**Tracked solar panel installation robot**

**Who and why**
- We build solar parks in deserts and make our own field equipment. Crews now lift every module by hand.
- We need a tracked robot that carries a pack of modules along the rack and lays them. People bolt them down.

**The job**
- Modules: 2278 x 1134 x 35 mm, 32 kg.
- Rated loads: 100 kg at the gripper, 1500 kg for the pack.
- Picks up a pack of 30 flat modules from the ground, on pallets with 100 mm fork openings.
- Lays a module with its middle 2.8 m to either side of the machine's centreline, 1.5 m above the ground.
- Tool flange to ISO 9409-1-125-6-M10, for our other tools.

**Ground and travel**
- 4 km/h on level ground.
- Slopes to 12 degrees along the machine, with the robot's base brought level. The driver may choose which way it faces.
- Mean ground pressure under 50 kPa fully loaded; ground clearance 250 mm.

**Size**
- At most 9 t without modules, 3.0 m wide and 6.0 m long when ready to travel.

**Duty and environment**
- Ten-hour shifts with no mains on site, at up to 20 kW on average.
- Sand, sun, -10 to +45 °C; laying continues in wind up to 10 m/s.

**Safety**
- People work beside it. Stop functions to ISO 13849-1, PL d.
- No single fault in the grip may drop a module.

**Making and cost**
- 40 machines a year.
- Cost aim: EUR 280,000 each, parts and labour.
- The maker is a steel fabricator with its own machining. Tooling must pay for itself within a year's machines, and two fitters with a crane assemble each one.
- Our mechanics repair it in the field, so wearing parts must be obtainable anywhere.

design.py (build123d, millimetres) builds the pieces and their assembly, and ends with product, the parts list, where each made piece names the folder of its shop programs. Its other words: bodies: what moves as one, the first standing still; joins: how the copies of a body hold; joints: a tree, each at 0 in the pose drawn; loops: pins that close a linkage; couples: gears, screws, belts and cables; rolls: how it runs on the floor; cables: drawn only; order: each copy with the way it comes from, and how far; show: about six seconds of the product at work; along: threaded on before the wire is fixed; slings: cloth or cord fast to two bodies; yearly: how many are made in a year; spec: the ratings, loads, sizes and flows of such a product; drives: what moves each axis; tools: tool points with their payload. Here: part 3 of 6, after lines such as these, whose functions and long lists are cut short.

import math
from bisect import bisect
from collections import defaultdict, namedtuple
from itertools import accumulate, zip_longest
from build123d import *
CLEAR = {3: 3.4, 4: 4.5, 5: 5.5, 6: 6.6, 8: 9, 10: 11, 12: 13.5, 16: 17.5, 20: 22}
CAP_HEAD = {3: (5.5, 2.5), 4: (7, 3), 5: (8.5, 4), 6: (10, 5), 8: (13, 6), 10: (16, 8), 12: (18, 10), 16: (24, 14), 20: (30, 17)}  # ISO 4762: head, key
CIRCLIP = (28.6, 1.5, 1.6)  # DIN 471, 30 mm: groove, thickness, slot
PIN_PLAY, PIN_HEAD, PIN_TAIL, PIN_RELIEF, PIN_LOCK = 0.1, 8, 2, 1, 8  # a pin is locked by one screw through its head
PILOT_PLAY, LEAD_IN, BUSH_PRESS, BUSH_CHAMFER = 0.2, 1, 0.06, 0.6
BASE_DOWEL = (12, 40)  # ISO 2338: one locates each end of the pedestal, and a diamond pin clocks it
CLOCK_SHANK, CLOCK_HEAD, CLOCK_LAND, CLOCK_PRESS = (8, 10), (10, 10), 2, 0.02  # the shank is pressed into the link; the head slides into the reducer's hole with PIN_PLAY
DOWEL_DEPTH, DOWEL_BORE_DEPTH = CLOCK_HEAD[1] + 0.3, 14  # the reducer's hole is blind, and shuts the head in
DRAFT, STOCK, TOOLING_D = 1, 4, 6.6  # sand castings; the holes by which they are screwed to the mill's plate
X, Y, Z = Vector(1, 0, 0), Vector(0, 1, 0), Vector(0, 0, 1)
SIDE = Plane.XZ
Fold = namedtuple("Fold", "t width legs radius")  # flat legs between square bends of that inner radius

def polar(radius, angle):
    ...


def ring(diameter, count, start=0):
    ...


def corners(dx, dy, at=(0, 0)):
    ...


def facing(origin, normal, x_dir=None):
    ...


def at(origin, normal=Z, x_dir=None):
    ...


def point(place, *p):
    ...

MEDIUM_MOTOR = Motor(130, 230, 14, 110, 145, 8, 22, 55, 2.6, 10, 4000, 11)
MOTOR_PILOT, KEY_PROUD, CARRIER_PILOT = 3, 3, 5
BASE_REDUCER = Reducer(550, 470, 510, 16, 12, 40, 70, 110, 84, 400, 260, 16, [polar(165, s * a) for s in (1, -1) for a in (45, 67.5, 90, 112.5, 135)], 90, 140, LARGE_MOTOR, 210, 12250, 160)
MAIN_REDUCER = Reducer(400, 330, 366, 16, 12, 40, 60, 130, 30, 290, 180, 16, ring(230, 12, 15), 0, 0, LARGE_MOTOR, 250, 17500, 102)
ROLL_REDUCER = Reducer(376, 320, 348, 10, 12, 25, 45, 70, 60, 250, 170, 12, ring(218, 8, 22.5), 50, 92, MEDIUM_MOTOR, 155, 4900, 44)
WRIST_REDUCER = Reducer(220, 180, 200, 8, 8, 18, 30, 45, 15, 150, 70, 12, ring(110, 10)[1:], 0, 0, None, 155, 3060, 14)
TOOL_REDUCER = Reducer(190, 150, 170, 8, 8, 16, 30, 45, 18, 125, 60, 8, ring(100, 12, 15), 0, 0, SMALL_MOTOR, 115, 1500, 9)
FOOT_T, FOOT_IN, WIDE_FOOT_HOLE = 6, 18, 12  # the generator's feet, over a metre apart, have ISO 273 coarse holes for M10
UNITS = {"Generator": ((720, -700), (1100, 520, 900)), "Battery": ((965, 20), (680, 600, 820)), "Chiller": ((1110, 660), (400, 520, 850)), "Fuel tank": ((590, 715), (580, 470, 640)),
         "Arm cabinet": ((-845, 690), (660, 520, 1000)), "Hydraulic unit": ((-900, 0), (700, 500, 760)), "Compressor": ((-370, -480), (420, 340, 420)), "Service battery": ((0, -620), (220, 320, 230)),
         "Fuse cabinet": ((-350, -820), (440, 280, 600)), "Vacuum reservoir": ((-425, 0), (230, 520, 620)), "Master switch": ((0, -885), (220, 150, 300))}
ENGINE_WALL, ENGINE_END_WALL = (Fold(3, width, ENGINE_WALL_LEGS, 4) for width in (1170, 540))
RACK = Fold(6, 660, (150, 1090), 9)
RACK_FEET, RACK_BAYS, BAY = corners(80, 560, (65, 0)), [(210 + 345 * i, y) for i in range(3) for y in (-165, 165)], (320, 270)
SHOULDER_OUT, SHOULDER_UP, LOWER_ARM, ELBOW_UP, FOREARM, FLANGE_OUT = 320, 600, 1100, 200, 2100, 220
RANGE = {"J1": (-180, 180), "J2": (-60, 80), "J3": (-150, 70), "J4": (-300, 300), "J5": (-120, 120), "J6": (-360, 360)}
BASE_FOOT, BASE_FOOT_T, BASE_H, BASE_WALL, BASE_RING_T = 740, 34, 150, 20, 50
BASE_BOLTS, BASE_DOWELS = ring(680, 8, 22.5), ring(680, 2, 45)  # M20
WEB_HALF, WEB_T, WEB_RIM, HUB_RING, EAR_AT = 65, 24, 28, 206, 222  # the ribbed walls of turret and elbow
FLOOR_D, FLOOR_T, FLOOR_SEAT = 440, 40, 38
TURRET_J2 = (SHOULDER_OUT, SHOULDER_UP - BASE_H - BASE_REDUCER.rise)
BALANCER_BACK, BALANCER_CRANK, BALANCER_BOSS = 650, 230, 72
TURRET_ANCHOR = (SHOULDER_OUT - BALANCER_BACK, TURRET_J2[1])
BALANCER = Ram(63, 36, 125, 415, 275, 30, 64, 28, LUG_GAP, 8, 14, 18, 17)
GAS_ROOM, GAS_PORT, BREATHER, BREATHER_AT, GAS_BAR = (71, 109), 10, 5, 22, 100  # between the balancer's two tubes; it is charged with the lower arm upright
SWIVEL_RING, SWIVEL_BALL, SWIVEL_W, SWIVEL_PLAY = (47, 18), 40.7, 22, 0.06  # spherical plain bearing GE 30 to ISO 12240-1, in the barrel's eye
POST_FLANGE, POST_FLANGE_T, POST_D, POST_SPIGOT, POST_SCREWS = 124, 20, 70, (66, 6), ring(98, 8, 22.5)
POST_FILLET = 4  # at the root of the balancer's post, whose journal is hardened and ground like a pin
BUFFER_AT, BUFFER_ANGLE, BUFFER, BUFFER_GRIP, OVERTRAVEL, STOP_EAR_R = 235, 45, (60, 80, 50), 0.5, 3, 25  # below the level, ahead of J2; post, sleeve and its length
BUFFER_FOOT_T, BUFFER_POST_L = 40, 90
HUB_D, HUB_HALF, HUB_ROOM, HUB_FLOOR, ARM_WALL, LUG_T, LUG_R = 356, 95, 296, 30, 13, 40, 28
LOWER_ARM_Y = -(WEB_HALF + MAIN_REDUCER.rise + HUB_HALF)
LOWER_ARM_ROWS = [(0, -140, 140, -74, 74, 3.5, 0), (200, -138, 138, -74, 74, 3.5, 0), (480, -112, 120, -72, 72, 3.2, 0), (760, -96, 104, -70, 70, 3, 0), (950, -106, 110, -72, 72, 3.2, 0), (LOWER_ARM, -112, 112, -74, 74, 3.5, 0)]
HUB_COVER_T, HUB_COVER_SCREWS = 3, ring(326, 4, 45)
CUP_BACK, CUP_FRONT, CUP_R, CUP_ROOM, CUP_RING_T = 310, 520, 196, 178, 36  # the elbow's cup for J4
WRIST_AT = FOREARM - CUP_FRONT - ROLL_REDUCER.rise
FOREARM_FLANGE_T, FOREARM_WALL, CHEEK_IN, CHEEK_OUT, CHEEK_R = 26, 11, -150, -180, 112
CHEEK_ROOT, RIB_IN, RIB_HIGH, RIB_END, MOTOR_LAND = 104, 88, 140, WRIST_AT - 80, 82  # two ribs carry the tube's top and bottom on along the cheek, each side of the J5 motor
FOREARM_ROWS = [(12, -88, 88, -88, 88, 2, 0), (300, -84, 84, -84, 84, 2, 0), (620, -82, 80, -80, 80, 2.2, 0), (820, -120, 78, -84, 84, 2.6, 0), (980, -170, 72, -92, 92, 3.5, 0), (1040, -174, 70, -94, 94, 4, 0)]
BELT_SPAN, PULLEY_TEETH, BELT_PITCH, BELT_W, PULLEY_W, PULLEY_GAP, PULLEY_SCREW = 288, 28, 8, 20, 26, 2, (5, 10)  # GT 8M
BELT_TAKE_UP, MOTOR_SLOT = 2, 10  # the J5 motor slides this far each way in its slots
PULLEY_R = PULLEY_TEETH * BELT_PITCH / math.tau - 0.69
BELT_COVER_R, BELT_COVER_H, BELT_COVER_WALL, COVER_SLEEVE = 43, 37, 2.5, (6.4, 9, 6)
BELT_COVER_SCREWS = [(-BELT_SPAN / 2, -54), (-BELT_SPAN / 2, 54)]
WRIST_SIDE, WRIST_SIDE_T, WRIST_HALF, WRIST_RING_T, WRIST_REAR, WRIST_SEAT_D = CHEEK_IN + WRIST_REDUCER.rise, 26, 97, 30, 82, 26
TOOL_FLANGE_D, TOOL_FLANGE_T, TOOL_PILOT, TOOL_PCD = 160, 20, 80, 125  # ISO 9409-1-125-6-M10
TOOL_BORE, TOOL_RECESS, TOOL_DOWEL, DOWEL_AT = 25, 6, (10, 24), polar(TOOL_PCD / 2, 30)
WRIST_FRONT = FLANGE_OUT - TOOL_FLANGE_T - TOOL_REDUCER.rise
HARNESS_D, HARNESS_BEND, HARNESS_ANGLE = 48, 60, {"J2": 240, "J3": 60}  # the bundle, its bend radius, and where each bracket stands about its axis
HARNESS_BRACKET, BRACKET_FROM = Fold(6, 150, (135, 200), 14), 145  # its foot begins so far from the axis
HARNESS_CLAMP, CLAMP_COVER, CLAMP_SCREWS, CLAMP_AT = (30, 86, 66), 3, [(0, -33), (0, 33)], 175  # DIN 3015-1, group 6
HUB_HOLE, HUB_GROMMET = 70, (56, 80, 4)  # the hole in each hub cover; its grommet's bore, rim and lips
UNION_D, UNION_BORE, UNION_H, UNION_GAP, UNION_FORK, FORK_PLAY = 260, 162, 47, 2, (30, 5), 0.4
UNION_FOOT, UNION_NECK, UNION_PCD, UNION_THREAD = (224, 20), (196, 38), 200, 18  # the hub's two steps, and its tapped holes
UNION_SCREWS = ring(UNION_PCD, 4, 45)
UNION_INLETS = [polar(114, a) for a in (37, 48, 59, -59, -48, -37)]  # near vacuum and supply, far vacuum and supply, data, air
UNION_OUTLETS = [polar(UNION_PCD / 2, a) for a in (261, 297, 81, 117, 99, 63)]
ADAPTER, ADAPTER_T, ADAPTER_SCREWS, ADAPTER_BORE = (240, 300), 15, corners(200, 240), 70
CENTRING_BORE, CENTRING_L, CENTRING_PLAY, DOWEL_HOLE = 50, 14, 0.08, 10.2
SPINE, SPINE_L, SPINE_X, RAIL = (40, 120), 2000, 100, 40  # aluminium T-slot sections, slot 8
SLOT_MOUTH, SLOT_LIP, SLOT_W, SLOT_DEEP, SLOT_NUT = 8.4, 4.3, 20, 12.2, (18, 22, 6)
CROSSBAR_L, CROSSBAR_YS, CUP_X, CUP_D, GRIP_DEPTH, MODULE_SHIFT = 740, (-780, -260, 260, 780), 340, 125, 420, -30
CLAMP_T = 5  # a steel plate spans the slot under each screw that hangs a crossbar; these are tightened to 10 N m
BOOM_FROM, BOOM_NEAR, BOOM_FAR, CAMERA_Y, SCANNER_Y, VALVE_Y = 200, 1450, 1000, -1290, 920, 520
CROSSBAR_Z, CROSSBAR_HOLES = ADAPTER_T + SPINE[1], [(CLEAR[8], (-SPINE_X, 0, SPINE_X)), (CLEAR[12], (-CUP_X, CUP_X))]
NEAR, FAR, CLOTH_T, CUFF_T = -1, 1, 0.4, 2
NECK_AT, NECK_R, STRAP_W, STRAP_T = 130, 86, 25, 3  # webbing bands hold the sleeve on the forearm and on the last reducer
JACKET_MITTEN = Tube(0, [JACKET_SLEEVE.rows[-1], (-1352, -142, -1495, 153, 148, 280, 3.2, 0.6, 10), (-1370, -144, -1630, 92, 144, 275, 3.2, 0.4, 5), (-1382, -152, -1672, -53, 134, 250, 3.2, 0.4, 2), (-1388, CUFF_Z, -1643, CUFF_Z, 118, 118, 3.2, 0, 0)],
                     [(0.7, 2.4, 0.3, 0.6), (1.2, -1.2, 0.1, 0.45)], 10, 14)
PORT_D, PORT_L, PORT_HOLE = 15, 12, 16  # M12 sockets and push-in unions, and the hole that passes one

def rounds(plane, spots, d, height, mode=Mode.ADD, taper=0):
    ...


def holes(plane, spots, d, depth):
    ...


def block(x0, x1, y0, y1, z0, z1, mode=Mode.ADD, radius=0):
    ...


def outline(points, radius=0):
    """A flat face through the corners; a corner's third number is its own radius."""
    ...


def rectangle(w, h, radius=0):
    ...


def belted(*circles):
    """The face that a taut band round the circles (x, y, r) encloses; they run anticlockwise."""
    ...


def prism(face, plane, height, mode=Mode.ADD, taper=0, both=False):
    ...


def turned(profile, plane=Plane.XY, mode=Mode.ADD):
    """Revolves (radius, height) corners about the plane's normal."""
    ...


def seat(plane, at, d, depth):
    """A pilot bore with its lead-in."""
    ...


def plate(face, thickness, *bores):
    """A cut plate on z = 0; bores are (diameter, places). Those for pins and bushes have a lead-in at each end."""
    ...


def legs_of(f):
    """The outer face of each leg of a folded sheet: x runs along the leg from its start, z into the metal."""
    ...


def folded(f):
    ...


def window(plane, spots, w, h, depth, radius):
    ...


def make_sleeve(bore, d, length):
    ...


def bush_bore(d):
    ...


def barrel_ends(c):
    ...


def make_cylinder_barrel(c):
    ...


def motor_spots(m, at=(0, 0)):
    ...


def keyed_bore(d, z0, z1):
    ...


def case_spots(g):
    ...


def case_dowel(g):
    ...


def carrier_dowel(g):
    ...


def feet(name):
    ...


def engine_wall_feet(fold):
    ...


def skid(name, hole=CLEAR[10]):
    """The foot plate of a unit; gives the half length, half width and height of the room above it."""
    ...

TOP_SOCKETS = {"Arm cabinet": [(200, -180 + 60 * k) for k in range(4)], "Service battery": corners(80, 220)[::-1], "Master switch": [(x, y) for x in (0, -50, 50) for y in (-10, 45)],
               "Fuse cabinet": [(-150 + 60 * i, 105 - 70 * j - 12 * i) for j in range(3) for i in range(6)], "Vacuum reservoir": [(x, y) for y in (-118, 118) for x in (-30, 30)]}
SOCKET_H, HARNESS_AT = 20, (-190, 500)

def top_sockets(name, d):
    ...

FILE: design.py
def make_master_switch():
    with BuildPart() as unit:
        x, y, height = skid("Master switch")
        block(-x, x, 36 - y, y, FOOT_T, height, radius=8)
        rounds(facing((0, 36 - y, height - 80), -Y), [(0, 0)], 70, 12)
        block(-8, 8, -y, 36 - y, height - 120, height - 40, radius=4)  # the handle faces the near door, and takes a padlock
        top_sockets("Master switch", 24)
    return unit.part


def make_vacuum_reservoir():
    with BuildPart() as unit:
        _, _, height = skid("Vacuum reservoir")
        for _, y in TOP_SOCKETS["Vacuum reservoir"][::2]:
            turned([(0, FOOT_T), (110, FOOT_T, 40), (110, height, 60), (0, height)], facing((0, y, 0), Z))
        top_sockets("Vacuum reservoir", 20)
    return unit.part


def make_hydraulic_unit():
    with BuildPart() as unit:
        x, y, height = skid("Hydraulic unit")
        block(-x, x, -y, y, FOOT_T, 360, radius=24)  # tank
        turned([(0, 360), (150, 360), (150, 385), (110, 400), (122, 410), (122, height - 70), (100, height, 16), (0, height)], Plane.XY.shift_origin((130, -60, 0)))  # motor over the pump
        block(-280, -50, 20, 220, 360, 470)  # manifold
        for k in range(3):
            block(-270 + 62 * k, -222 + 62 * k, 0, 240, 470, 530, radius=6)  # valves: level, lift, tip
        rounds(Plane.XY.offset(360), [(-200, -140)], 96, 150)  # return filter
        block(-10, 170, 110, 230, 360, 640, radius=8)  # the pump's drive
        rounds(Plane.XY.offset(360), [(-265, -55)], 70, 60)  # filler
    return unit.part


def make_compressor():
    with BuildPart() as unit:
        x, y, height = skid("Compressor")
        block(-110, 110, -70, 70, FOOT_T, 60)
        turned([(0, -x), (115, -x, 60), (115, x, 60), (0, x)], facing((0, 0, 140), X))  # receiver
        rounds(facing((-130, 0, 305), X), [(0, 0)], 130, 260)
        for side in (-100, 100):
            block(side - 40, side + 40, -45, 45, 305, height, radius=10)
    return unit.part


def make_service_battery():
    with BuildPart() as unit:
        x, y, height = skid("Service battery")
        block(-x, x, -y, y, FOOT_T, height, radius=8)
        top_sockets("Service battery", 20)
    return unit.part


TANK_T, TANK_R = 3, 4
TANK_L, TANK_W, TANK_H = UNITS["Fuel tank"][1][0] - 4 * FOOT_IN, UNITS["Fuel tank"][1][1] - 20, UNITS["Fuel tank"][1][2] - FOOT_T - TANK_T
TANK_WALL = Fold(TANK_T, TANK_H, (TANK_L - 2 * TANK_T - TANK_R, TANK_W - TANK_T - TANK_R), TANK_R)
FILLER_AT = (0, TANK_W / 2 - 90)


def make_tank_base():
    return plate(rectangle(*UNITS["Fuel tank"][1][:2], 8), FOOT_T, (CLEAR[10], feet("Fuel tank")))


def make_tank_wall():
    with BuildPart() as wall:
        folded(TANK_WALL)
    return wall.part


def make_tank_lid():
    return plate(rectangle(TANK_L, TANK_W, TANK_R + TANK_T), TANK_T, (60.4, [FILLER_AT]))


def make_filler():
    with BuildPart() as filler:
        turned([(0, -20), (30, -20), (30, 0), (38, 0), (38, 3), (30, 3), (30, 50), (44, 50), (44, 76, 6), (0, 80)])
        rounds(facing((-50, 0, 26), X), [(0, 0)], 14, 100)  # return and suction unions
        rounds(facing((0, 0, 40), -Y), [(0, 0)], 14, 50)  # breather
        rounds(Plane.XY, [(18, 0)], 10, 20 - TANK_H)  # dip tube
    return filler.part


def engine_wall(fold):
    with BuildPart() as sheet:
        folded(fold)
        holes(Plane.XY.offset(fold.t), engine_wall_feet(fold), CLEAR[8], fold.t)
    return sheet.part


def make_engine_wall():
    return engine_wall(ENGINE_WALL)


def make_engine_end_wall():
    return engine_wall(ENGINE_END_WALL)


BAY_SCREWS = corners(BAY[0] - 24, BAY[1] - 24)
BOARD, BOARD_R, BOARD_T, STANDOFF_H = (140, 120), 3, 1.6, 12
BOARD_HOLES = corners(BOARD[0] - 10, BOARD[1] - 10)
BOARD_BOX, BOX_FLOOR = (200, 160, 60), 10
LID_SCREWS = corners(BOARD_BOX[0] - 20, BOARD_BOX[1] - 14)
# Supply, safety controller, contactors, generator; arm, near track, far track, hydraulics
BOARD_TERMINALS = {f"J{4 * i + j + 1}": (way * (BOARD[0] / 2 - 8), y) for i, way in enumerate((1, -1)) for j, y in enumerate((-41, -16, 16, 41))}


def make_rack():
    with BuildPart() as rack:
        folded(RACK)
        holes(Plane.XY.offset(RACK.t), RACK_FEET, CLEAR[10], RACK.t)
        rounds(legs_of(RACK)[1], [(x + dx, y + dy) for x, y in RACK_BAYS for dx, dy in BAY_SCREWS], 6, RACK.t, Mode.SUBTRACT)
    return rack.part


def make_rack_gusset():
    back, corner = RACK.legs[0] + RACK.radius, 2 * RACK.radius
    return plate(outline([(0, RACK.t), (back - corner, RACK.t), (back, RACK.t + corner), (back, RACK.legs[1] - 100), (back - 20, RACK.legs[1] - 100), (0, 60)]), RACK.t)


def bay_plate():
    block(-BAY[0] / 2, BAY[0] / 2, -BAY[1] / 2, BAY[1] / 2, 0, FOOT_T, radius=8)
    holes(Plane.XY.offset(FOOT_T), BAY_SCREWS, CLEAR[6], FOOT_T)


Case = namedtuple("Case", "depth sockets socket_d cooling", defaults=[None])
CASES = {"High voltage box": Case(150, 11, 28), "Charger": Case(170, 4, 28, "liquid"), "Inverter": Case(180, 4, 28, "liquid"), "Converter": Case(100, 3, 28, "fins"),
         "Track controller": Case(120, 6, 28, "liquid"), "Vehicle controller": Case(100, 20, 18), "Vision computer": Case(100, 6, 18, "fins"), "Safety controller": Case(110, 13, 18)}
BARB_Y, BARB_Z, SOCKET_FIELD = 130, 50, 184


def case_sockets(case):
    """Staggered, so that each cable rises in a lane of its own."""
    rows = math.ceil(math.sqrt(case.sockets))
    return [(11 + SOCKET_FIELD * (k % rows / (rows - 1) - 0.5), SOCKET_FIELD * (k / (case.sockets - 1) - 0.5)) for k in range(case.sockets)]


def make_case(name):
    """A cast case for a rack's bay, with keyed sockets that face the hatch; a cold plate has a hose barb on each side."""
    case = CASES[name]
    with BuildPart() as unit:
        bay_plate()
        block(-110, 132, -112, 112, FOOT_T, case.depth, radius=5)
        rounds(Plane.XY.offset(case.depth), case_sockets(case), case.socket_d, SOCKET_H)
        if case.cooling == "fins":
            for z in range(20, case.depth, 12):
                block(-100, 122, -BARB_Y, BARB_Y, z, z + 4)
        if case.cooling == "liquid":
            rounds(facing((0, -BARB_Y, BARB_Z), Y), [(0, 0)], 24, 2 * BARB_Y)
    return unit.part


PUMP_SOCKET, PUMP_PORT = (0, -20, 150), (85, 80, 134)


def make_vacuum_pump():
    with BuildPart() as pump:
        bay_plate()
        block(-70, 70, -50, 50, FOOT_T, 40)
        turned([(0, -120), (60, -120, 10), (60, 120, 10), (0, 120)], facing((0, 0, 80), X))
        for x in (-85, 85):
            block(x - 38, x + 38, 0, 112, 38, 122, radius=8)  # heads
        for spot in (PUMP_SOCKET, PUMP_PORT):
            rounds(facing(spot, Z), [(0, 0)], 16, -30)
    return pump.part


def make_standoff():
    with BuildPart() as standoff:
        with BuildSketch():
            RegularPolygon(2.75, 6, major_radius=False)
        extrude(amount=STANDOFF_H)
        rounds(Plane.XY, [(0, 0)], 3, -6)
        holes(Plane.XY.offset(STANDOFF_H), [(0, 0)], 3, 7)
    return standoff.part


def make_stop_board():
    return plate(rectangle(*BOARD, BOARD_R), BOARD_T, (3.2, BOARD_HOLES))


def make_board_box():
    """A flanged box with a gland before each terminal."""
    (length, width, height), gland_z = BOARD_BOX, BOX_FLOOR + STANDOFF_H + BOARD_T + 4
    with BuildPart() as box:
        bay_plate()
        block(-length / 2, length / 2, -width / 2, width / 2, 0, height, radius=8)
        block(4 - length / 2, length / 2 - 4, 14 - width / 2, width / 2 - 14, BOX_FLOOR, height, Mode.SUBTRACT, 4)
        for x, y in BOARD_TERMINALS.values():
            gland = facing((math.copysign(length / 2 + 20, x), y, gland_z), X * math.copysign(1, x))
            rounds(gland, [(0, 0)], 19, -20)
            holes(gland, [(0, 0)], 8.4, 24)
        holes(Plane.XY.offset(BOX_FLOOR), BOARD_HOLES, 3, 7)
        holes(Plane.XY.offset(height), LID_SCREWS, 4, 12)
    return box.part


def make_board_lid():
    return plate(rectangle(*BOARD_BOX[:2], 8), 4, (CLEAR[4], LID_SCREWS))


# ================================================================ Lofted bodies


def section(x, y0, y1, z0, z1, n, mid):
    """The outline across X at x; n is 2 for an ellipse and more for a fuller shape. Both halves lean in from mid by the draft."""
    y, half, edges = (y0 + y1) / 2, (y1 - y0) / 2, []
    for high in (z1 - mid, z0 - mid):
        lean = math.tan(math.radians(DRAFT)) * abs(high)
        turns = [k * math.pi / 400 for k in range(401)]
        rise = [abs(math.sin(t)) ** (2 / n) if 0 < k < 400 else 0 for k, t in enumerate(turns)]
        fine = [Vector(x, y + (half - lean * r) * math.copysign(abs(math.cos(t)) ** (2 / n), math.cos(t)), mid + high * r) for t, r in zip(turns, rise)]
        ways = [Vector(0, -lean, way * high).normalized() for way in (1, -1)]
        points, length = spaced(fine, 12)
        edges.append(Edge.make_spline(points, [w * (length / 12) for w in ways], parameters=list(range(13)), scale=False))
    return Wire(edges)


def spaced(fine, count):
    """Points at even steps along a fine polyline, and its length."""
    run = [0, *accumulate((b - a).length for a, b in zip(fine, fine[1:]))]
    spots = [(bisect(run, s := run[-1] * k / count) - 1, s) for k in range(1, count)]
    return [fine[0], *(fine[i] + (fine[i + 1] - fine[i]) * ((s - run[i]) / (run[i + 1] - run[i])) for i, s in spots), fine[-1]], run[-1]


def even(rows, count):
    """Rows at even steps, on curves that pass through the given ones and never overshoot them."""
    steps = [math.dist(a[:4], b[:4]) for a, b in zip(rows, rows[1:])]
    rates = [[(v - u) / h for u, v in zip(a, b)] for a, b, h in zip(rows, rows[1:], steps)]
    slopes = [rates[0], *([2 * p * q / (p + q) if p * q > 0 else 0 for p, q in zip(a, b)] for a, b in zip(rates, rates[1:])), rates[-1]]
    out = []
    for i in range(count):
        s, k = i * sum(steps) / (count - 1), 0
        while k < len(steps) - 1 and s > steps[k]:
            s, k = s - steps[k], k + 1
        t, h = s / steps[k], steps[k]
        out.append([(1 + 2 * t) * (1 - t) ** 2 * a + t * (1 - t) ** 2 * h * p + t * t * (3 - 2 * t) * b + t * t * (t - 1) * h * q for a, b, p, q in zip(rows[k], rows[k + 1], slopes[k], slopes[k + 1])])
    return out


def body(rows, wall=0):
    """A smooth solid along X through rows (x, y0, y1, z0, z1, n, mid); with wall, the room inside it."""
    return Solid.make_loft([section(x, y0 + wall, y1 - wall, z0 + wall, z1 - wall, n, mid) for x, y0, y1, z0, z1, n, mid in even(rows, 14)])


def slope(run):
    return run * math.tan(math.radians(DRAFT))


def barrel(plane, r, half):
    """A round boss with draft both ways from the parting plane; r is its radius there."""
    turned([(0, -half), (r - slope(half), -half), (r, 0), (r - slope(half), half), (0, half)], plane)


def drafted(plane, x0, x1, half):
    """Keeps what lies from x0 to x1 at half from the parting plane, and draft more toward it; the plane's y is the pull."""
    prism(outline([(x0, -half), (x1, -half), (x1 + slope(half), 0), (x1, half), (x0, half), (x0 - slope(half), 0)]), plane, 2000, Mode.INTERSECT, both=True)


PULLEY_RIM = facing((PULLEY_R, 0, PULLEY_W / 2), X)


def make_pulley():
    with BuildPart() as pulley:
        with BuildSketch(Plane.XY.offset(2)):
            Circle(PULLEY_R)
            with PolarLocations(PULLEY_R - 0.9, PULLEY_TEETH):
                Circle(2.55, mode=Mode.SUBTRACT)
        extrude(amount=PULLEY_W - 4)
        for z in (0, PULLEY_W - 2):
            rounds(Plane.XY.offset(z), [(0, 0)], 2 * PULLEY_R + 6, 2)
        keyed_bore(MEDIUM_MOTOR.shaft, 0, PULLEY_W)
        holes(PULLEY_RIM, [(0, 0)], PULLEY_SCREW[0], PULLEY_R)
    return pulley.part


def make_belt():
    with BuildPart() as belt:
        with BuildSketch():
            with Locations((-BELT_SPAN / 2, 0)):
                SlotCenterToCenter(BELT_SPAN, 2 * PULLEY_R + 4.6)
                SlotCenterToCenter(BELT_SPAN, 2 * PULLEY_R + 0.04, mode=Mode.SUBTRACT)
        extrude(amount=BELT_W / 2, both=True)
    return belt.part


# ================================================================ Arm links. Each casting is drawn with its stock, then machined


def link_face(plane, g, grip):
    """The pilot recess, dowel hole and screw holes by which a link sits on a reducer's carrier."""
    seat(plane, (0, 0), g.pilot, CARRIER_PILOT + 1)
    holes(plane, g.out_spots, CLEAR[g.out_screw], grip)
    holes(plane, carrier_dowel(g), CLOCK_SHANK[0], DOWEL_BORE_DEPTH)


def housing_face(plane, g, bore_depth, thread_depth):
    """The pilot bore, dowel hole and tapped holes in which a reducer's case sits."""
    seat(plane, (0, 0), g.body, bore_depth)
    holes(plane, case_spots(g), g.screw, thread_depth)
    holes(plane, case_dowel(g), CLOCK_SHANK[0], DOWEL_BORE_DEPTH)


def faced(plane):
    split(bisect_by=plane, keep=Keep.BOTTOM)


BASE_NECK = BASE_REDUCER.flange / 2 + 8
BASE_TOOLING = ring(680, 4), ring(BASE_REDUCER.body + 16, 4, 30)


def arm_base_casting():
    foot = BASE_FOOT / 2
    with BuildPart() as casting:
        turned([(0, -STOCK), (foot + 1, -STOCK), (foot, BASE_FOOT_T, 5), (BASE_NECK + 12, BASE_FOOT_T, 12), (BASE_NECK, BASE_H + STOCK), (0, BASE_H + STOCK)])
    return casting.part


def arm_base_room():
    bore, ledge, top = BASE_REDUCER.body / 2 - STOCK, BASE_H - BASE_RING_T, BASE_H + STOCK + 1
    with BuildPart() as room:
        turned([(0, -STOCK - 1), (BASE_NECK + 14 - BASE_WALL, -STOCK - 1), (BASE_NECK + 4 - BASE_WALL, ledge, 12), (bore, ledge), (bore - 1, top), (0, top)])
    return room.part


def make_arm_base():
    with BuildPart() as base:
        add(arm_base_casting())
        add(arm_base_room(), mode=Mode.SUBTRACT)
        faced(facing((0, 0, 0), -Z))
        faced(Plane.XY.offset(BASE_H))
        housing_face(Plane.XY.offset(BASE_H), BASE_REDUCER, BASE_RING_T, 32)
        holes(Plane.XY.offset(BASE_FOOT_T), BASE_BOLTS, CLEAR[20], BASE_FOOT_T)
        holes(Plane.XY.offset(BASE_FOOT_T), BASE_BOLTS, 38, 2)
        holes(Plane.XY.offset(BASE_FOOT_T), BASE_DOWELS, BASE_DOWEL[0], BASE_FOOT_T)
        holes(Plane.XY.offset(BASE_H), BASE_TOOLING[0] + BASE_TOOLING[1], TOOLING_D, BASE_H)
    return base.part


TURRET_FOOT = facing((0, 0, 0), -Z)
TURRET_SEAT = facing((TURRET_J2[0], -WEB_HALF, TURRET_J2[1]), -Y)
TURRET_POST = facing((TURRET_ANCHOR[0], -WEB_HALF, TURRET_ANCHOR[1]), -Y)
ELBOW_SEAT = facing((0, -WEB_HALF, 0), -Y)
ELBOW_FRONT = facing((CUP_FRONT, 0, ELBOW_UP), X, Z)


def pockets(face):
    """Pockets from both sides that leave a web inside a rim."""
    for plane, shape in ((SIDE, face), (facing((0, 0, 0), Y), mirror(face, Plane.XZ, mode=Mode.PRIVATE))):
        prism(shape, plane.offset(WEB_T / 2), WEB_HALF, Mode.SUBTRACT, taper=-3)


def tooling_lug(at, way):
    """A lug on a hub's rim by which the casting is screwed down."""
    prism(belted((at[0] + way * (HUB_RING - 16), at[1], 26), (at[0] + way * EAR_AT, at[1], 14)), SIDE, WEB_T / 2, taper=DRAFT, both=True)


def cast_bore(at, d):
    """A cast hole along y, narrowest at the parting."""
    half = WEB_HALF + 2 * STOCK
    turned([(0, -half), (d / 2 + slope(half), -half), (d / 2, 0), (d / 2 + slope(half), half), (0, half)], facing((at[0], 0, at[1]), Y), Mode.SUBTRACT)


TURRET_TOOLING = [(-215, 290), (-215, 370), (90, 450), (70, 300), (150, 110), (-130, 100), (TURRET_J2[0] + EAR_AT, TURRET_J2[1])], corners(120, 170)


def turret_casting():
    r, under = FLOOR_D / 2, STOCK / 2
    with BuildPart() as floor:
        turned([(0, -STOCK - 8), (r, -STOCK - 8), (r, FLOOR_T + 8), (0, FLOOR_T + 8)])
        drafted(Plane.ZY, -under, FLOOR_T, r + 1)
    rim = [(-150, 47, 45), (150, 47, 45), (*TURRET_J2, HUB_RING), (*TURRET_ANCHOR, BALANCER_BOSS)]
    with BuildSketch() as pocket:
        add(belted(*[(x, z, radius - WEB_RIM) for x, z, radius in rim]))
        for x, z, radius in rim[2:]:
            with Locations((x, z)):
                Circle(radius, mode=Mode.SUBTRACT)
        fillet(pocket.vertices().filter_by(lambda v: v.Y > 80), 18)
    with BuildPart() as casting:
        prism(belted(*rim), SIDE, WEB_HALF + STOCK, taper=DRAFT, both=True)
        pockets(pocket.sketch)
        tooling_lug(TURRET_J2, 1)
        cast_bore(TURRET_J2, MAIN_REDUCER.body - 2 * STOCK)
        cast_bore(TURRET_ANCHOR, 56)
        cast_bore((0, 104), 96)  # the cables' way out
        add(floor.part)
    return casting.part


def make_turret():
    with BuildPart() as turret:
        add(turret_casting())
        faced(TURRET_FOOT)
        holes(TURRET_SEAT.offset(STOCK), [(0, 0)], 2 * HUB_RING + 20, STOCK)
        holes(TURRET_POST.offset(STOCK), [(0, 0)], 2 * BALANCER_BOSS + 20, STOCK)
        link_face(TURRET_FOOT, BASE_REDUCER, FLOOR_T)
        holes(TURRET_FOOT, [(0, 0)], BASE_REDUCER.hollow, 90)
        rounds(Plane.XY.offset(FLOOR_SEAT), BASE_REDUCER.out_spots, 30, 14, Mode.SUBTRACT)
        housing_face(TURRET_SEAT, MAIN_REDUCER, WEB_HALF, 34)
        holes(TURRET_POST, POST_SCREWS, 12, 28)
        seat(TURRET_POST, (0, 0), POST_SPIGOT[0], POST_SPIGOT[1] + 1)
        holes(SIDE.offset(WEB_T / 2), TURRET_TOOLING[0], TOOLING_D, WEB_T)
        holes(TURRET_FOOT, TURRET_TOOLING[1], TOOLING_D, FLOOR_T + 8)
    return turret.part


POST_GRIP = SWIVEL_W + 1
POST_LENGTH = -LOWER_ARM_Y - WEB_HALF - POST_GRIP / 2


def post_profile():
    (groove, _, slot), r, neck = CIRCLIP, (BALANCER.pin - PIN_PLAY) / 2, POST_LENGTH + POST_GRIP
    spigot, deep, journal = POST_SPIGOT[0] / 2, POST_SPIGOT[1], POST_LENGTH + 2 * PIN_RELIEF
    return [(0, -deep), (spigot - LEAD_IN, -deep), (spigot, LEAD_IN - deep), (spigot, 0),
            (POST_FLANGE / 2, 0), (POST_FLANGE / 2, POST_FLANGE_T), (POST_D / 2, POST_FLANGE_T, POST_FILLET), (22, POST_LENGTH),
            (r - PIN_RELIEF, POST_LENGTH, 0.99 * PIN_RELIEF), (r - PIN_RELIEF, journal, 0.99 * PIN_RELIEF), (r, journal), (r, neck), (groove / 2, neck),
            (groove / 2, neck + slot), (r, neck + slot), (r, neck + 7 - LEAD_IN), (r - LEAD_IN, neck + 7), (0, neck + 7)]


def make_balancer_post():
    with BuildPart() as post:
        turned(post_profile())
        holes(Plane.XY.offset(POST_FLANGE_T), POST_SCREWS, CLEAR[12], POST_FLANGE_T)
    return post.part


def make_balancer_barrel():
    """The gas between its two tubes reaches the rod's side of the piston by ports at the gland; the other side breathes through a filter in the base."""
    c, (inner, outer), (ring_d, ring_w) = BALANCER, GAS_ROOM, SWIVEL_RING
    back, front = barrel_ends(c)
    base, gland = back + c.base, front - c.gland
    with BuildPart() as barrel:
        add(make_cylinder_barrel(c))
        turned([(inner / 2, base), (outer / 2, base), (outer / 2, gland), (inner / 2, gland)], Plane.YZ, Mode.SUBTRACT)
        holes(Plane.XY.offset(inner / 2 + 1), [(gland - GAS_PORT, 0)], GAS_PORT, inner + 2)
        holes(Plane.YZ.offset(base), [(BREATHER_AT, 0)], BREATHER, c.base)
        for way in (Y, -Y):
            holes(facing(way * c.eye_w / 2, way), [(0, 0)], ring_d, (c.eye_w - ring_w) / 2)
        Sphere((SWIVEL_BALL + SWIVEL_PLAY) / 2, rotation=(90, 0, 0), mode=Mode.SUBTRACT)
    return barrel.part


def make_balancer_ball():
    """The inner ring of the eye's bearing, which tilts as the post bends."""
    with BuildPart() as ball:
        add(Pos(0, 0, -SWIVEL_W / 2) * make_sleeve(BALANCER.pin, SWIVEL_RING[0], SWIVEL_W))
        Sphere(SWIVEL_BALL / 2, mode=Mode.INTERSECT)
    return ball.part


BUFFER_SPOT = polar(BUFFER_AT, -BUFFER_ANGLE)
BUFFER_SCREWS = sorted(case_spots(MAIN_REDUCER), key=lambda p: math.dist(p, BUFFER_SPOT))[:3]
EAR_LEAD = 2 * math.degrees(math.asin((BUFFER[1] / 2 + STOP_EAR_R) / 2 / BUFFER_AT))
STOP_EARS = [270 - BUFFER_ANGLE + limit + way * (OVERTRAVEL + EAR_LEAD) for limit, way in zip(RANGE["J2"], (-1, 1))]


def make_buffer_foot():
    inner, rim = MAIN_REDUCER.body / 2 + 1, [(150, 38), (220, 38), (285, 10)]
    with BuildSketch() as shape:
        add(outline([polar(r, -BUFFER_ANGLE - a) for r, a in rim] + [polar(r, a - BUFFER_ANGLE) for r, a in rim[::-1]], 10))
        Circle(inner, mode=Mode.SUBTRACT)
    return plate(shape.sketch, BUFFER_FOOT_T, (CLEAR[MAIN_REDUCER.screw], BUFFER_SCREWS))


def make_buffer_post():
    with BuildPart() as post:
        rounds(Plane.XY, [(0, 0)], BUFFER[0], BUFFER_POST_L)
    return post.part


def make_buffer():
    return make_sleeve(BUFFER[0] - BUFFER_GRIP, *BUFFER[1:])


HUBS = [(0, 0), (LOWER_ARM, 0)]
HUB_WAY, LOWER_ARM_TOOLING = 100, corners(LOWER_ARM - 2 * 250, 50, (LOWER_ARM / 2, 0))


def lower_arm_casting():
    with BuildPart() as casting:
        add(body(LOWER_ARM_ROWS))
        for x, y in HUBS:
            barrel(facing((x, y, 0), Z), HUB_D / 2 + 3, HUB_HALF + STOCK)
        prism(belted((0, 130, 42), (0, BALANCER_CRANK, LUG_R)), Plane.XY, LUG_T / 2, taper=DRAFT, both=True)
        for angle in STOP_EARS:
            prism(belted((*polar(140, angle), STOP_EAR_R + 2), (*polar(BUFFER_AT, angle), STOP_EAR_R + 1)), Plane.XY, STOCK - HUB_HALF, taper=DRAFT)
    return casting.part


def lower_arm_room():
    with BuildPart() as room:
        add(body([(60, *LOWER_ARM_ROWS[0][1:]), *LOWER_ARM_ROWS[1:-1], (LOWER_ARM - 60, *LOWER_ARM_ROWS[-1][1:])], ARM_WALL))
        top, floor, r = HUB_HALF + STOCK + 1, HUB_FLOOR - HUB_HALF + 3, HUB_ROOM / 2
        for x, y in HUBS:
            turned([(0, -top), (HUB_WAY / 2 - 1, -top), (HUB_WAY / 2 + 1, floor), (r, floor, 6), (r + 2, 0), (r - 1, top), (0, top)], facing((x, y, 0), Z))
    return room.part


def make_lower_arm():
    with BuildPart() as arm:
        add(lower_arm_casting())
        add(lower_arm_room(), mode=Mode.SUBTRACT)
        faced(Plane.XY.offset(HUB_HALF))
        faced(facing((0, 0, -HUB_HALF), -Z))
        for x, y in HUBS:
            link_face(facing((x, y, -HUB_HALF), -Z), MAIN_REDUCER, HUB_FLOOR)
            rounds(facing((x, y, HUB_FLOOR - HUB_HALF), Z), MAIN_REDUCER.out_spots, 28, 4, Mode.SUBTRACT)
            holes(facing((x, y, HUB_HALF), Z), HUB_COVER_SCREWS, 8, 18)
        holes(Plane.XY.offset(LUG_T / 2), [(0, BALANCER_CRANK)], bush_bore(BALANCER.pin), LUG_T)
        holes(Plane.XY.offset(HUB_HALF), LOWER_ARM_TOOLING, TOOLING_D, 2 * HUB_HALF)
    return arm.part


def make_hub_cover():
    with BuildSketch() as disc:
        Circle(HUB_D / 2 - 2)
    return plate(disc.sketch, HUB_COVER_T, (CLEAR[8], HUB_COVER_SCREWS), (HUB_HOLE, [(0, 0)]))


def make_hub_grommet():
    (bore, rim, lip), r, t = HUB_GROMMET, HUB_HOLE / 2, HUB_COVER_T
    with BuildPart() as grommet:
        turned([(bore / 2, -lip, lip), (rim / 2, -lip), (rim / 2, 0), (r, 0), (r, t), (rim / 2, t), (rim / 2, t + lip), (bore / 2, t + lip, lip)])
    return grommet.part


def bracket_screws(angle=0):
    """The reducer's screws on each side of that angle."""
    return sorted(case_spots(MAIN_REDUCER), key=lambda p: math.dist(p, polar(MAIN_REDUCER.pcd / 2, angle)))[:2]


BRACKET_NOTCH, CLAMP_SEAT = MAIN_REDUCER.body + 2, legs_of(HARNESS_BRACKET)[1].location * at((CLAMP_AT, 0, 0), -Z)


def make_harness_bracket():
    t = HARNESS_BRACKET.t
    about_axis = facing((-BRACKET_FROM, 0, t), Z)
    with BuildPart() as sheet:
        folded(HARNESS_BRACKET)
        holes(about_axis, [(0, 0)], BRACKET_NOTCH, t)
        holes(about_axis, bracket_screws(), CLEAR[MAIN_REDUCER.screw], t)
        holes(Plane(CLAMP_SEAT), CLAMP_SCREWS, 6, t)
    return sheet.part


def make_harness_clamp():
    long, wide, high = HARNESS_CLAMP
    with BuildPart() as clamp:
        block(-long / 2, long / 2, -wide / 2, wide / 2, 0, high + CLAMP_COVER, radius=6)
        holes(facing((long / 2, 0, high / 2), X), [(0, 0)], HARNESS_D, long)
        holes(Plane.XY.offset(high + CLAMP_COVER), CLAMP_SCREWS, CLEAR[6], high + CLAMP_COVER)
    return clamp.part


ELBOW_WAY, ELBOW_TOOLING = (203, 92), [(200, -88), (226, -26), (265, -58), (335, -26), (-EAR_AT, 0)]


def elbow_casting():
    cup = facing((0, 0, ELBOW_UP), X, Z)
    with BuildPart() as casting:
        prism(belted((0, 0, HUB_RING), (CUP_FRONT - 75, 35, 55)), SIDE, WEB_HALF + STOCK, taper=DRAFT, both=True)
        pockets(outline([(165, -122), (425, -8), (206, -8), (194, -70, 60)], 14))
        tooling_lug((0, 0), -1)
        cast_bore((0, 0), MAIN_REDUCER.body - 2 * STOCK)
        cast_bore(ELBOW_WAY, 56)  # the cables' way to the motors
        turned([(0, CUP_BACK - 20), (CUP_R, CUP_BACK), (CUP_R, CUP_FRONT + 8), (0, CUP_FRONT + 8)], cup)
        drafted(Plane.XY, -2 * HUB_RING, CUP_FRONT + 2, CUP_R + 1)
    return casting.part


def elbow_room():
    bore, ring_back = ROLL_REDUCER.body / 2 - STOCK, CUP_FRONT - CUP_RING_T
    with BuildPart() as room:
        turned([(0, CUP_BACK - 66), (CUP_ROOM, CUP_BACK - 50), (CUP_ROOM, ring_back - 12, 10), (bore, ring_back), (bore, CUP_FRONT + 50), (0, CUP_FRONT + 56)], facing((0, 0, ELBOW_UP), X, Z))
    return room.part


def make_elbow_housing():
    with BuildPart() as housing:
        add(elbow_casting())
        add(elbow_room(), mode=Mode.SUBTRACT)
        faced(ELBOW_FRONT)
        holes(ELBOW_SEAT.offset(STOCK), [(0, 0)], 2 * HUB_RING + 10, STOCK)
        housing_face(ELBOW_SEAT, MAIN_REDUCER, WEB_HALF, 34)
        housing_face(ELBOW_FRONT, ROLL_REDUCER, CUP_RING_T + 4, 24)
        holes(SIDE.offset(WEB_T / 2), ELBOW_TOOLING, TOOLING_D, WEB_T)
    return housing.part


FOREARM_FOOT = facing((0, 0, 0), -X, Z)
CHEEK_INSIDE = facing((WRIST_AT, CHEEK_IN, 0), Y)
CHEEK_OUTSIDE = facing((WRIST_AT, CHEEK_OUT, 0), -Y)
CHEEK_FROM = WRIST_AT - BELT_SPAN - 95
TUBE_END, FLANGE_BACK_R, FOREARM_WAY = FOREARM_ROWS[-1][0], 94, 108
CHEEK_LUG, MOTOR_RECESS = (WRIST_AT - 215, -120), MEDIUM_MOTOR.pilot + 2 * BELT_TAKE_UP + 1
FOREARM_TOOLING = [(250, 0), (620, -25), (620, 25), (780, -25), (780, 25), CHEEK_LUG]

def forearm_casting():
    r, top = ROLL_REDUCER.carrier / 2, CHEEK_R + 1
    with BuildPart() as tube:
        add(body(FOREARM_ROWS))
        drafted(SIDE, 0, TUBE_END - 3, top)
    with BuildPart() as flange:
        rounds(Plane.YZ.offset(-10), [(0, 0)], 2 * r, FOREARM_FLANGE_T + 20)
        drafted(SIDE, -2, FOREARM_FLANGE_T + 2, r + 1)
    with BuildPart() as casting:
        outer, inner, back, front = CHEEK_OUT - 4.5, CHEEK_IN + 5, TUBE_END - 200, WRIST_AT + 200
        prism(belted((TUBE_END - 30, 0, CHEEK_ROOT), (WRIST_AT, 0, CHEEK_R)), SIDE, 10 - CHEEK_OUT)
        prism(outline([(back, outer), (front, outer), (front, inner), (RIB_END, inner), (TUBE_END, CHEEK_IN + RIB_HIGH), (back, CHEEK_IN + RIB_HIGH)]), Plane.XY, top, Mode.INTERSECT, DRAFT, both=True)
        add([tube.part, flange.part])
        prism(belted((CHEEK_LUG[0], CHEEK_LUG[1] + 24, 26), (*CHEEK_LUG, 11)), SIDE.offset(-CHEEK_IN + 4), 16)
    return casting.part


def forearm_room():
    rows = [(-70, -60, 60, -60, 60, 2, 0), (40, -60, 60, -60, 60, 2, 0), (130, *FOREARM_ROWS[0][1:]), *FOREARM_ROWS[1:4], (980, -146, *FOREARM_ROWS[4][2:]), (TUBE_END + 60, -146, *FOREARM_ROWS[5][2:])]
    with BuildPart() as room:
        prism(outline([(CHEEK_IN + STOCK, -RIB_IN, 6), (20, -RIB_IN), (20 + slope(RIB_IN), 0), (20, RIB_IN), (CHEEK_IN + STOCK, RIB_IN, 6)]), Plane.YZ.offset(TUBE_END + 6), RIB_END - TUBE_END)  # between the ribs
        add(body(rows, FOREARM_WALL))
    return room.part


def make_forearm():
    with BuildPart() as forearm:
        add(forearm_casting())
        add(forearm_room(), mode=Mode.SUBTRACT)
        faced(FOREARM_FOOT)
        faced(CHEEK_OUTSIDE)
        block(RIB_END, 2 * WRIST_AT, CHEEK_IN, CHEEK_IN + 20, -2 * CHEEK_R, 2 * CHEEK_R, Mode.SUBTRACT)
        window(CHEEK_INSIDE, [((CHEEK_FROM - WRIST_AT) / 2, 0)], WRIST_AT - CHEEK_FROM, 2 * MOTOR_LAND, 20, 10)
        link_face(FOREARM_FOOT, ROLL_REDUCER, FOREARM_FLANGE_T)
        holes(FOREARM_FOOT, [(0, 0)], FOREARM_WAY, 50)
        turned([(FLANGE_BACK_R, FOREARM_FLANGE_T), (130, FOREARM_FLANGE_T), (130, FOREARM_FLANGE_T + 10), (FLANGE_BACK_R, FOREARM_FLANGE_T + 10)], Plane.YZ, Mode.SUBTRACT)
        holes(SIDE.offset(200), FOREARM_TOOLING, TOOLING_D, 300)
        thickness = CHEEK_IN - CHEEK_OUT
        housing_face(CHEEK_INSIDE, WRIST_REDUCER, thickness, thickness)
        holes(CHEEK_INSIDE, [(-BELT_SPAN, 0)], MOTOR_RECESS, MOTOR_PILOT + 1)
        holes(CHEEK_INSIDE, [(-BELT_SPAN, 0)], 40, thickness)
        with BuildSketch(CHEEK_INSIDE):
            with Locations(*motor_spots(MEDIUM_MOTOR, (-BELT_SPAN, 0))):
                SlotCenterToCenter(2 * BELT_TAKE_UP, MOTOR_SLOT)
        extrude(amount=-thickness, mode=Mode.SUBTRACT)
        holes(CHEEK_INSIDE, BELT_COVER_SCREWS, 6, thickness)
    return forearm.part


def make_belt_cover():
    with BuildPart() as cover:
        with BuildSketch():
            with Locations((-BELT_SPAN / 2, 0)):
                SlotCenterToCenter(BELT_SPAN, 2 * BELT_COVER_R)
        extrude(amount=BELT_COVER_H)
        fillet(cover.edges().group_by(Axis.Z)[-1], 6)
        block(-BELT_SPAN / 2 - 14, -BELT_SPAN / 2 + 14, -64, 64, 0, 6, radius=8)
        with BuildSketch():
            with Locations((-BELT_SPAN / 2, 0)):
                SlotCenterToCenter(BELT_SPAN, 2 * (BELT_COVER_R - BELT_COVER_WALL))
        extrude(amount=BELT_COVER_H - BELT_COVER_WALL - 1, mode=Mode.SUBTRACT)
        holes(Plane.XY.offset(6), BELT_COVER_SCREWS, COVER_SLEEVE[1] + 0.6, 6)
    return cover.part


def make_cover_sleeve():
    return make_sleeve(*COVER_SLEEVE)


WRIST_FOOT = facing((0, WRIST_SIDE, 0), -Y)
WRIST_FACE = facing((WRIST_FRONT, 0, 0), X, -Z)


def wrist_housing_casting():
    foot, front, back = WRIST_SIDE - STOCK, WRIST_FRONT + 2, WRIST_FRONT - WRIST_RING_T
    tall, bed = WRIST_HALF - foot, facing((0, foot, 0), Y)
    wide, nose = WRIST_HALF + slope(tall), front + slope(tall)
    with BuildPart() as casting:
        prism(belted((0, 0, WRIST_REAR), (nose - 8, 8 - wide, 8), (nose - 8, wide - 8, 8)), bed, tall, taper=DRAFT)
        prism(outline([(-2 * WRIST_REAR, -68), (back, -68, 8), (back, 68, 8), (-2 * WRIST_REAR, 68)]), bed.offset(STOCK + WRIST_SIDE_T + 2), tall, Mode.SUBTRACT, taper=-DRAFT)
        prism(outline([(-WRIST_REAR - 9, foot + 32), (10, foot + 32, 30), (back - 6, 30, 10), (back - 3, WRIST_HALF + 1), (-WRIST_REAR - 9, WRIST_HALF + 1)]), Plane.XY, wide + 1, Mode.SUBTRACT, both=True)
        with BuildSketch(Plane.YZ):  # the ring's round top
            with Locations((WRIST_HALF + 25, 0)):
                Rectangle(2 * WRIST_HALF, 4 * WRIST_HALF)
            Circle(WRIST_HALF + 4, mode=Mode.SUBTRACT)
        extrude(amount=2 * WRIST_FRONT, mode=Mode.SUBTRACT)
    return casting.part


def make_wrist_housing():
    with BuildPart() as housing:
        add(wrist_housing_casting())
        faced(WRIST_FOOT)
        faced(WRIST_FACE)
        link_face(WRIST_FOOT, WRIST_REDUCER, WRIST_SIDE_T)
        rounds(WRIST_FOOT.offset(-WRIST_SIDE_T), WRIST_REDUCER.out_spots, WRIST_SEAT_D, -3, Mode.SUBTRACT)
        housing_face(WRIST_FACE, TOOL_REDUCER, WRIST_RING_T + 4, 20)
    return housing.part


def make_tool_flange():
    r, t = TOOL_FLANGE_D / 2, TOOL_FLANGE_T
    top = Plane.XY.offset(t)
    with BuildPart() as flange:
        turned([(TOOL_BORE / 2, 0), (r - 1, 0), (r, 1), (r, t - 1), (r - 1, t), (TOOL_BORE / 2, t)])
        link_face(facing((0, 0, 0), -Z), TOOL_REDUCER, t)
        seat(top, (0, 0), TOOL_PILOT - PILOT_PLAY, TOOL_RECESS)
        holes(top, TOOL_REDUCER.out_spots, 15, 9)
        holes(top, ring(TOOL_PCD, 6), 10, t)
        holes(top, [DOWEL_AT], TOOL_DOWEL[0], t)
        holes(top, carrier_dowel(TOOL_REDUCER), CLOCK_SHANK[0], t)
    return flange.part


# ================================================================ Gripper


def slotted(w, h):
    """A T-slot section's corners, with a slot for each 40 of its sides, and its bores."""
    slot = [(-SLOT_MOUTH / 2, 0), (-SLOT_MOUTH / 2, SLOT_LIP), (-SLOT_W / 2, SLOT_LIP), (-SLOT_W / 2, 7.5), (-5, SLOT_DEEP)]
    slot += [(-u, v) for u, v in slot[::-1]]
    points = []
    for k, (along, out) in enumerate(((w, h), (h, w)) * 2):
        side = [(3 - along / 2, 0), *[(RAIL * (i + 0.5) - along / 2 + u, v) for i in range(along // RAIL) for u, v in slot], (along / 2 - 3, 0)]
        points += [tuple(Vector(u, v - out / 2).rotate(Axis.Z, 90 * k))[:2] for u, v in side]
    voids = [[(x, y + RAIL * (i + 1) - h / 2) for x, y in ((0, -12), (11, -5), (16, -5), (16, 5), (11, 5), (0, 12), (-11, 5), (-16, 5), (-16, -5), (-11, -5))] for i in range(h // RAIL - 1)]
    return points, voids


def extrusion(size, length, *bores):
    points, voids = slotted(*size)
    with BuildPart() as part:
        prism(outline(points), Plane.XY, length)
        for void in voids:
            prism(outline(void), Plane.XY, length, Mode.SUBTRACT)
        for d, spots in bores:
            holes(facing((0, size[1] / 2, 0), Y, Z), [(length / 2 + p, 0) for p in spots], d, size[1])
    return part.part


def make_spine():
    return extrusion(SPINE, SPINE_L)


def make_crossbar():
    return extrusion((RAIL, RAIL), CROSSBAR_L, *CROSSBAR_HOLES)


def make_clamp_plate():
    return plate(rectangle(RAIL, RAIL, 4), CLAMP_T, (CLEAR[8], [(0, 0)]))


def make_long_boom():
    return extrusion((RAIL, RAIL), BOOM_NEAR - BOOM_FROM)


def make_short_boom():
    return extrusion((RAIL, RAIL), BOOM_FAR - BOOM_FROM)


def make_adapter():
    return plate(rectangle(*ADAPTER, 20), ADAPTER_T, (ADAPTER_BORE, [(0, 0)]), (CLEAR[10], ring(TOOL_PCD, 6)), (CLEAR[8], ADAPTER_SCREWS + UNION_SCREWS), (DOWEL_HOLE, [DOWEL_AT]), (PORT_HOLE, UNION_OUTLETS))


def union_profile(play=0):
    (foot, step), (neck, top) = ((d / 2 + play, -high - play) for d, high in (UNION_FOOT, UNION_NECK))
    rib = -(UNION_FOOT[1] + UNION_NECK[1]) / 2
    return [(foot, 0), (foot, step), (neck, step), (neck, rib + 3 + play), (neck + 4, rib + 3 + play), (neck + 4, rib - 3 - play), (neck, rib - 3 - play), (neck, top)]


def make_union_hub():
    r, top = UNION_BORE / 2, -UNION_NECK[1]
    with BuildPart() as hub:
        turned([(r, 0), *union_profile(), (r + LEAD_IN, top), (r, top + LEAD_IN)])
        holes(Plane.XY, UNION_SCREWS, 8, UNION_THREAD)
        rounds(Plane.XY, UNION_OUTLETS, PORT_D, ADAPTER_T + PORT_L)
    return hub.part


def make_union_case():
    r, inside, (wide, thick) = UNION_D / 2, union_profile(0.05), UNION_FORK
    foot, neck, tip, slot = inside[0][0], inside[-1][0], UNION_BORE / 2, (CAP_HEAD[TOOL_REDUCER.screw][0] + FORK_PLAY) / 2
    with BuildPart() as case:
        turned([(r, -UNION_H, 3), (r, -UNION_GAP, 3), (foot, -UNION_GAP), *inside[1:-1], (neck, -UNION_H)])
        for s in (-1, 1):  # the fork's prongs
            prism(outline([(tip, s * slot), (neck + 1, s * slot), (neck + 1, s * wide / 2), (tip, s * wide / 2)]), facing((0, 0, -UNION_H), Z, Vector(case_spots(TOOL_REDUCER)[0])), thick)
        rounds(Plane.XY.offset(-UNION_H), UNION_INLETS, PORT_D, -PORT_L)
    return case.part


def centring_profile():
    """The wide step lies in the tool flange's recess, where the adapter shuts it in."""
    wide, narrow, shoulder = (TOOL_PILOT - CENTRING_PLAY) / 2, (ADAPTER_BORE - CENTRING_PLAY) / 2, TOOL_RECESS - 0.3
    return [(CENTRING_BORE / 2, 0), (wide, 0), (wide, shoulder), (narrow, shoulder), (narrow, CENTRING_L - LEAD_IN), (narrow - LEAD_IN, CENTRING_L), (CENTRING_BORE / 2, CENTRING_L)]


def make_centring_ring():
    with BuildPart() as centring:
        turned(centring_profile())
    return centring.part


def make_slot_nut():
    w, l, t = SLOT_NUT
    with BuildPart() as nut:
        prism(outline([(-w / 2, 0), (w / 2, 0), (w / 2, 3), (w / 2 - 3, t), (3 - w / 2, t), (-w / 2, 3)]), Plane.XZ, l / 2, both=True)
        holes(Plane.XY.offset(t), [(0, 0)], 8, t)
    return nut.part


STEM_L = GRIP_DEPTH - CROSSBAR_Z - RAIL - 40


def make_cup_stem():
    """A level compensator: threaded sleeve, hollow rod, spring and cup fitting; z = 0 bears on the crossbar."""
    coils = [p for k in range(9) for p in ((7, 36 + 14 * k), (12, 39 + 14 * k), (12, 43 + 14 * k), (7, 46 + 14 * k))]
    with BuildPart() as stem:
        turned([(3, -85), (4.5, -85), (4.5, -62), (6, -62), (6, 0), (14, 0), (14, 10), (10, 10), (10, 32), *coils, (7, STEM_L - 30), (15, STEM_L - 30), (15, STEM_L - 8), (34, STEM_L - 8), (34, STEM_L), (3, STEM_L)])
    return stem.part


def make_cup():
    r = CUP_D / 2
    with BuildPart() as cup:
        turned([(3, 0), (36, 0), (50, 9), (40, 18), (r, 38), (r, 40), (r - 7, 40), (35, 19), (44, 9), (34, 4), (3, 4)])
    return cup.part


def rail_foot(spots):
    """The foot by which a fitting is screwed to a slot that runs along y."""
    block(-RAIL / 2, RAIL / 2, min(spots) - 14, max(spots) + 14, 0, ADAPTER_T, radius=5)
    holes(Plane.XY.offset(ADAPTER_T), [(0, y) for y in spots], CLEAR[8], ADAPTER_T)


FITTING_SCREWS = {"Camera": (-50, 50), "Work light": (40,), "Scanner": (-64, 64), "Valve block": (-160, 160), "Range sensor": (34,)}
VALVE_PORTS = {"vacuum": (38, -115), "air": (62, -115), "air on": (50, -88), "supply": (-50, -88), "bus": (-38, -115), "bus on": (-62, -115), "camera": (38, 120), "light": (62, 120), "range": (-50, 120)}
CUP_PORT_Y = 90


def make_camera():
    """Its head overhangs the boom, and looks past the module's end at the rack."""
    with BuildPart() as camera:
        rail_foot(FITTING_SCREWS["Camera"])
        block(-36, 36, -34, 34, 0, 100, radius=8)
        block(20, 76, -34, 34, 26, 80, radius=8)
        rounds(Plane.XY.offset(26), [(56, -17), (56, 17)], 26, -6)  # lenses
        rounds(Plane.XY.offset(100), [(0, 0)], 30, 22)
        rounds(facing((-36, 0, 50), -X), [(0, 0)], PORT_D, PORT_L)
    return camera.part


def make_work_light():
    """Its two lenses shine down past the boom."""
    with BuildPart() as light:
        rail_foot(FITTING_SCREWS["Work light"])
        block(-48, 48, -30, 28, 0, 44, radius=10)
        rounds(Plane.XY, [(-34, 0), (34, 0)], 24, -4)
        rounds(facing((48, 0, 22), X), [(0, 0)], PORT_D, PORT_L)
    return light.part


def make_scanner():
    with BuildPart() as scanner:
        rail_foot(FITTING_SCREWS["Scanner"])
        block(-190, 190, -48, 48, 0, 90, radius=18)
        rounds(Plane.XY.offset(90), [(-150, 0), (0, 0), (150, 0)], 52, 6)
        rounds(Plane.XY, [(VALVE_PORTS["camera"][0], 0)], PORT_D, -PORT_L)
    return scanner.part


def make_valve_block():
    """y points away from the flange."""
    with BuildPart() as valves:
        rail_foot(FITTING_SCREWS["Valve block"])
        block(-120, 120, -140, 140, 0, 60, radius=10)
        for y in (-90, 0):
            block(-80, 80, y - 25, y + 25, 60, 96, radius=5)  # suction and blow-off valves
        rounds(Plane.XY.offset(60), [(-50, 85), (50, 85)], 56, 48)  # filter and vacuum switch
        rounds(Plane.XY, VALVE_PORTS.values(), PORT_D, -PORT_L)
        rounds(facing((-120 - PORT_L, 0, 30), X), [(-CUP_PORT_Y, 0), (CUP_PORT_Y, 0)], PORT_D, 240 + 2 * PORT_L)
    return valves.part


def make_range_sensor():
    with BuildPart() as sensor:
        rail_foot(FITTING_SCREWS["Range sensor"])
        block(-RAIL / 2, RAIL / 2, -22, 22, 0, ADAPTER_T, radius=5)
        rounds(Plane.XY, [(0, 0)], 30, 80)
        rounds(facing((0, 0, 40), X), [(0, 0)], PORT_D, 15 + PORT_L)
    return sensor.part


# ================================================================ Jacket


def dent(p, creases):
    """How far into a crease the point lies, from 0 to 1."""
    deepest = 0
    for x0, z0, x1, z1, width in creases:
        run, off = Vector(x1 - x0, z1 - z0), Vector(p.X - x0, p.Z - z0)
        deepest = max(deepest, math.exp(-((off - run * min(max(off.dot(run) / run.dot(run), 0), 1)).length / width) ** 2))
    return deepest


def jacket_net(tube, side):
    """The panel's outside and inside as rows of points from seam to seam."""
    outside, across = [], []
    rows = [(*row, pleat) for row, pleat in zip_longest(tube.rows, tube.pleats, fillvalue=0)]
    for i, (x0, z0, x1, z1, near, far, n, skew, depth, pleat) in enumerate(even(rows, tube.stations)):
        fold = lambda v: depth * sum(share * (2 * abs(math.sin(math.pi * (along * i / (tube.stations - 1) + about * v + phase))) - 1.2) for along, about, phase, share in tube.folds)
        way = Vector(x1 - x0, 0, z1 - z0).normalized()
        a, b = Vector(x0, tube.seam, z0) - way * fold(0) * 0.2, Vector(x1, tube.seam, z1) + way * fold(1) * 0.5
        half, bulge, fine = (b - a).length / 2, near if side == NEAR else far, []
        for k in range(201):
            c, power = math.cos(k * math.pi / 200), 2 / (n + skew * (1.6 if side == FAR else -0.5) * (k < 100))
            rise = math.sin(k * math.pi / 200) ** power if 0 < k < 200 else 0
            fine.append((a + b) / 2 - way * (half - 0.05 * min(bulge, half) * rise) * math.copysign(abs(c) ** power, c) + Y * (side * bulge * rise))
        points = [p + (p - (a + b) / 2).normalized() * pleat * (i % 2 - 0.5) * math.cos(j / tube.gores * math.pi / 2) ** 2 for j, p in enumerate(spaced(fine, tube.gores)[0])]
        outside.append([p + Y * ((p.Y - tube.seam) / bulge * (fold(j / tube.gores) - 1.3 * depth * dent(p, tube.creases * (side == NEAR)))) for j, p in enumerate(points)])
        across.append(way)
    inside = []
    for i, row in enumerate(outside):
        inside.append([])
        for j, p in enumerate(row):
            tangent = (row[min(j + 1, tube.gores)] - row[max(j - 1, 0)]).normalized()
            inward = across[i] * (1 if j == 0 else -1) if j in (0, tube.gores) else across[i] * (tangent.Y * side) - Y * (side * tangent.dot(across[i]))
            flank = (outside[i + 1][j] - p).normalized().dot(inward) if tube.pleats and 0 < i < len(outside) - 1 else 0
            inside[-1].append(p + inward * (CLOTH_T * (1 + 0.4 * flank ** 2)))
    return outside, inside


def facets(outside, inside):
    """The triangles of both nets: stiff coated cloth breaks into flats between its creases"""
    skins = [], []
    for i in range(len(outside) - 1):
        for j in range(len(outside[0]) - 1):
            mesh = [(i, j), (i, j + 1), (i + 1, j + 1), (i + 1, j)]
            if (outside[i][j] - outside[i + 1][j + 1]).length > (outside[i][j + 1] - outside[i + 1][j]).length:
                mesh = mesh[1:] + mesh[:1]
            for skin, net in zip(skins, (outside, inside)):
                skin += [[net[a][b] for a, b in half] for half in (mesh[:3], mesh[2:] + mesh[:1])]
    return skins


def creased(outside, inside):
    """The solid between two nets."""
    seams = [[outside[i][j], outside[i + 1][j], inside[i + 1][j], inside[i][j]] for i in range(len(outside) - 1) for j in (0, -1)]
    hems = [outside[i] + inside[i][::-1] for i in (0, -1)]
    return Solid(Shell([Face(Wire.make_polygon(loop)) for loops in (*facets(outside, inside), seams, hems) for loop in loops]))


def make_jacket_panel(tube, side):
    with BuildPart() as panel:
        add(creased(*jacket_net(tube, side)), clean=False)
    return panel.part


def strap(r, width):
    with BuildPart() as band:
        turned([(r, 0), (r + STRAP_T, 0), (r + STRAP_T, width), (r, width)])
    return band.part


def make_neck_band():
    return strap(NECK_R, STRAP_W)


def make_wrist_band():
    return strap(TOOL_REDUCER.flange / 2, TOOL_REDUCER.lip)


def make_jacket_cuff():
    """Closes the mitten round the flange of the last reducer."""
    near, far = (jacket_net(JACKET_MITTEN, side)[0][-1] for side in (NEAR, FAR))
    flange, *inlets = (point(AT_SLEEVE.inverse() * AT_WRIST, WRIST_FRONT + TOOL_REDUCER.lip / 2, *p)[:2] for p in ((0, 0), *UNION_INLETS))
    return plate(outline([(p.X, p.Y) for p in near + far[-2:0:-1]]), CUFF_T, (TOOL_REDUCER.flange + 2 * STRAP_T, [flange]), (PORT_HOLE, inlets))


# ================================================================ Layout: where each copy stands, what it moves with, and when it goes in

PIECES, PLACES, BODIES = {}, defaultdict(list), defaultdict(list)
JOINS, JOINTS, LOOPS, COUPLES, DRIVES, CABLES, SLINGS = [], [], [], [], [], [], []
ORDER = [[]]
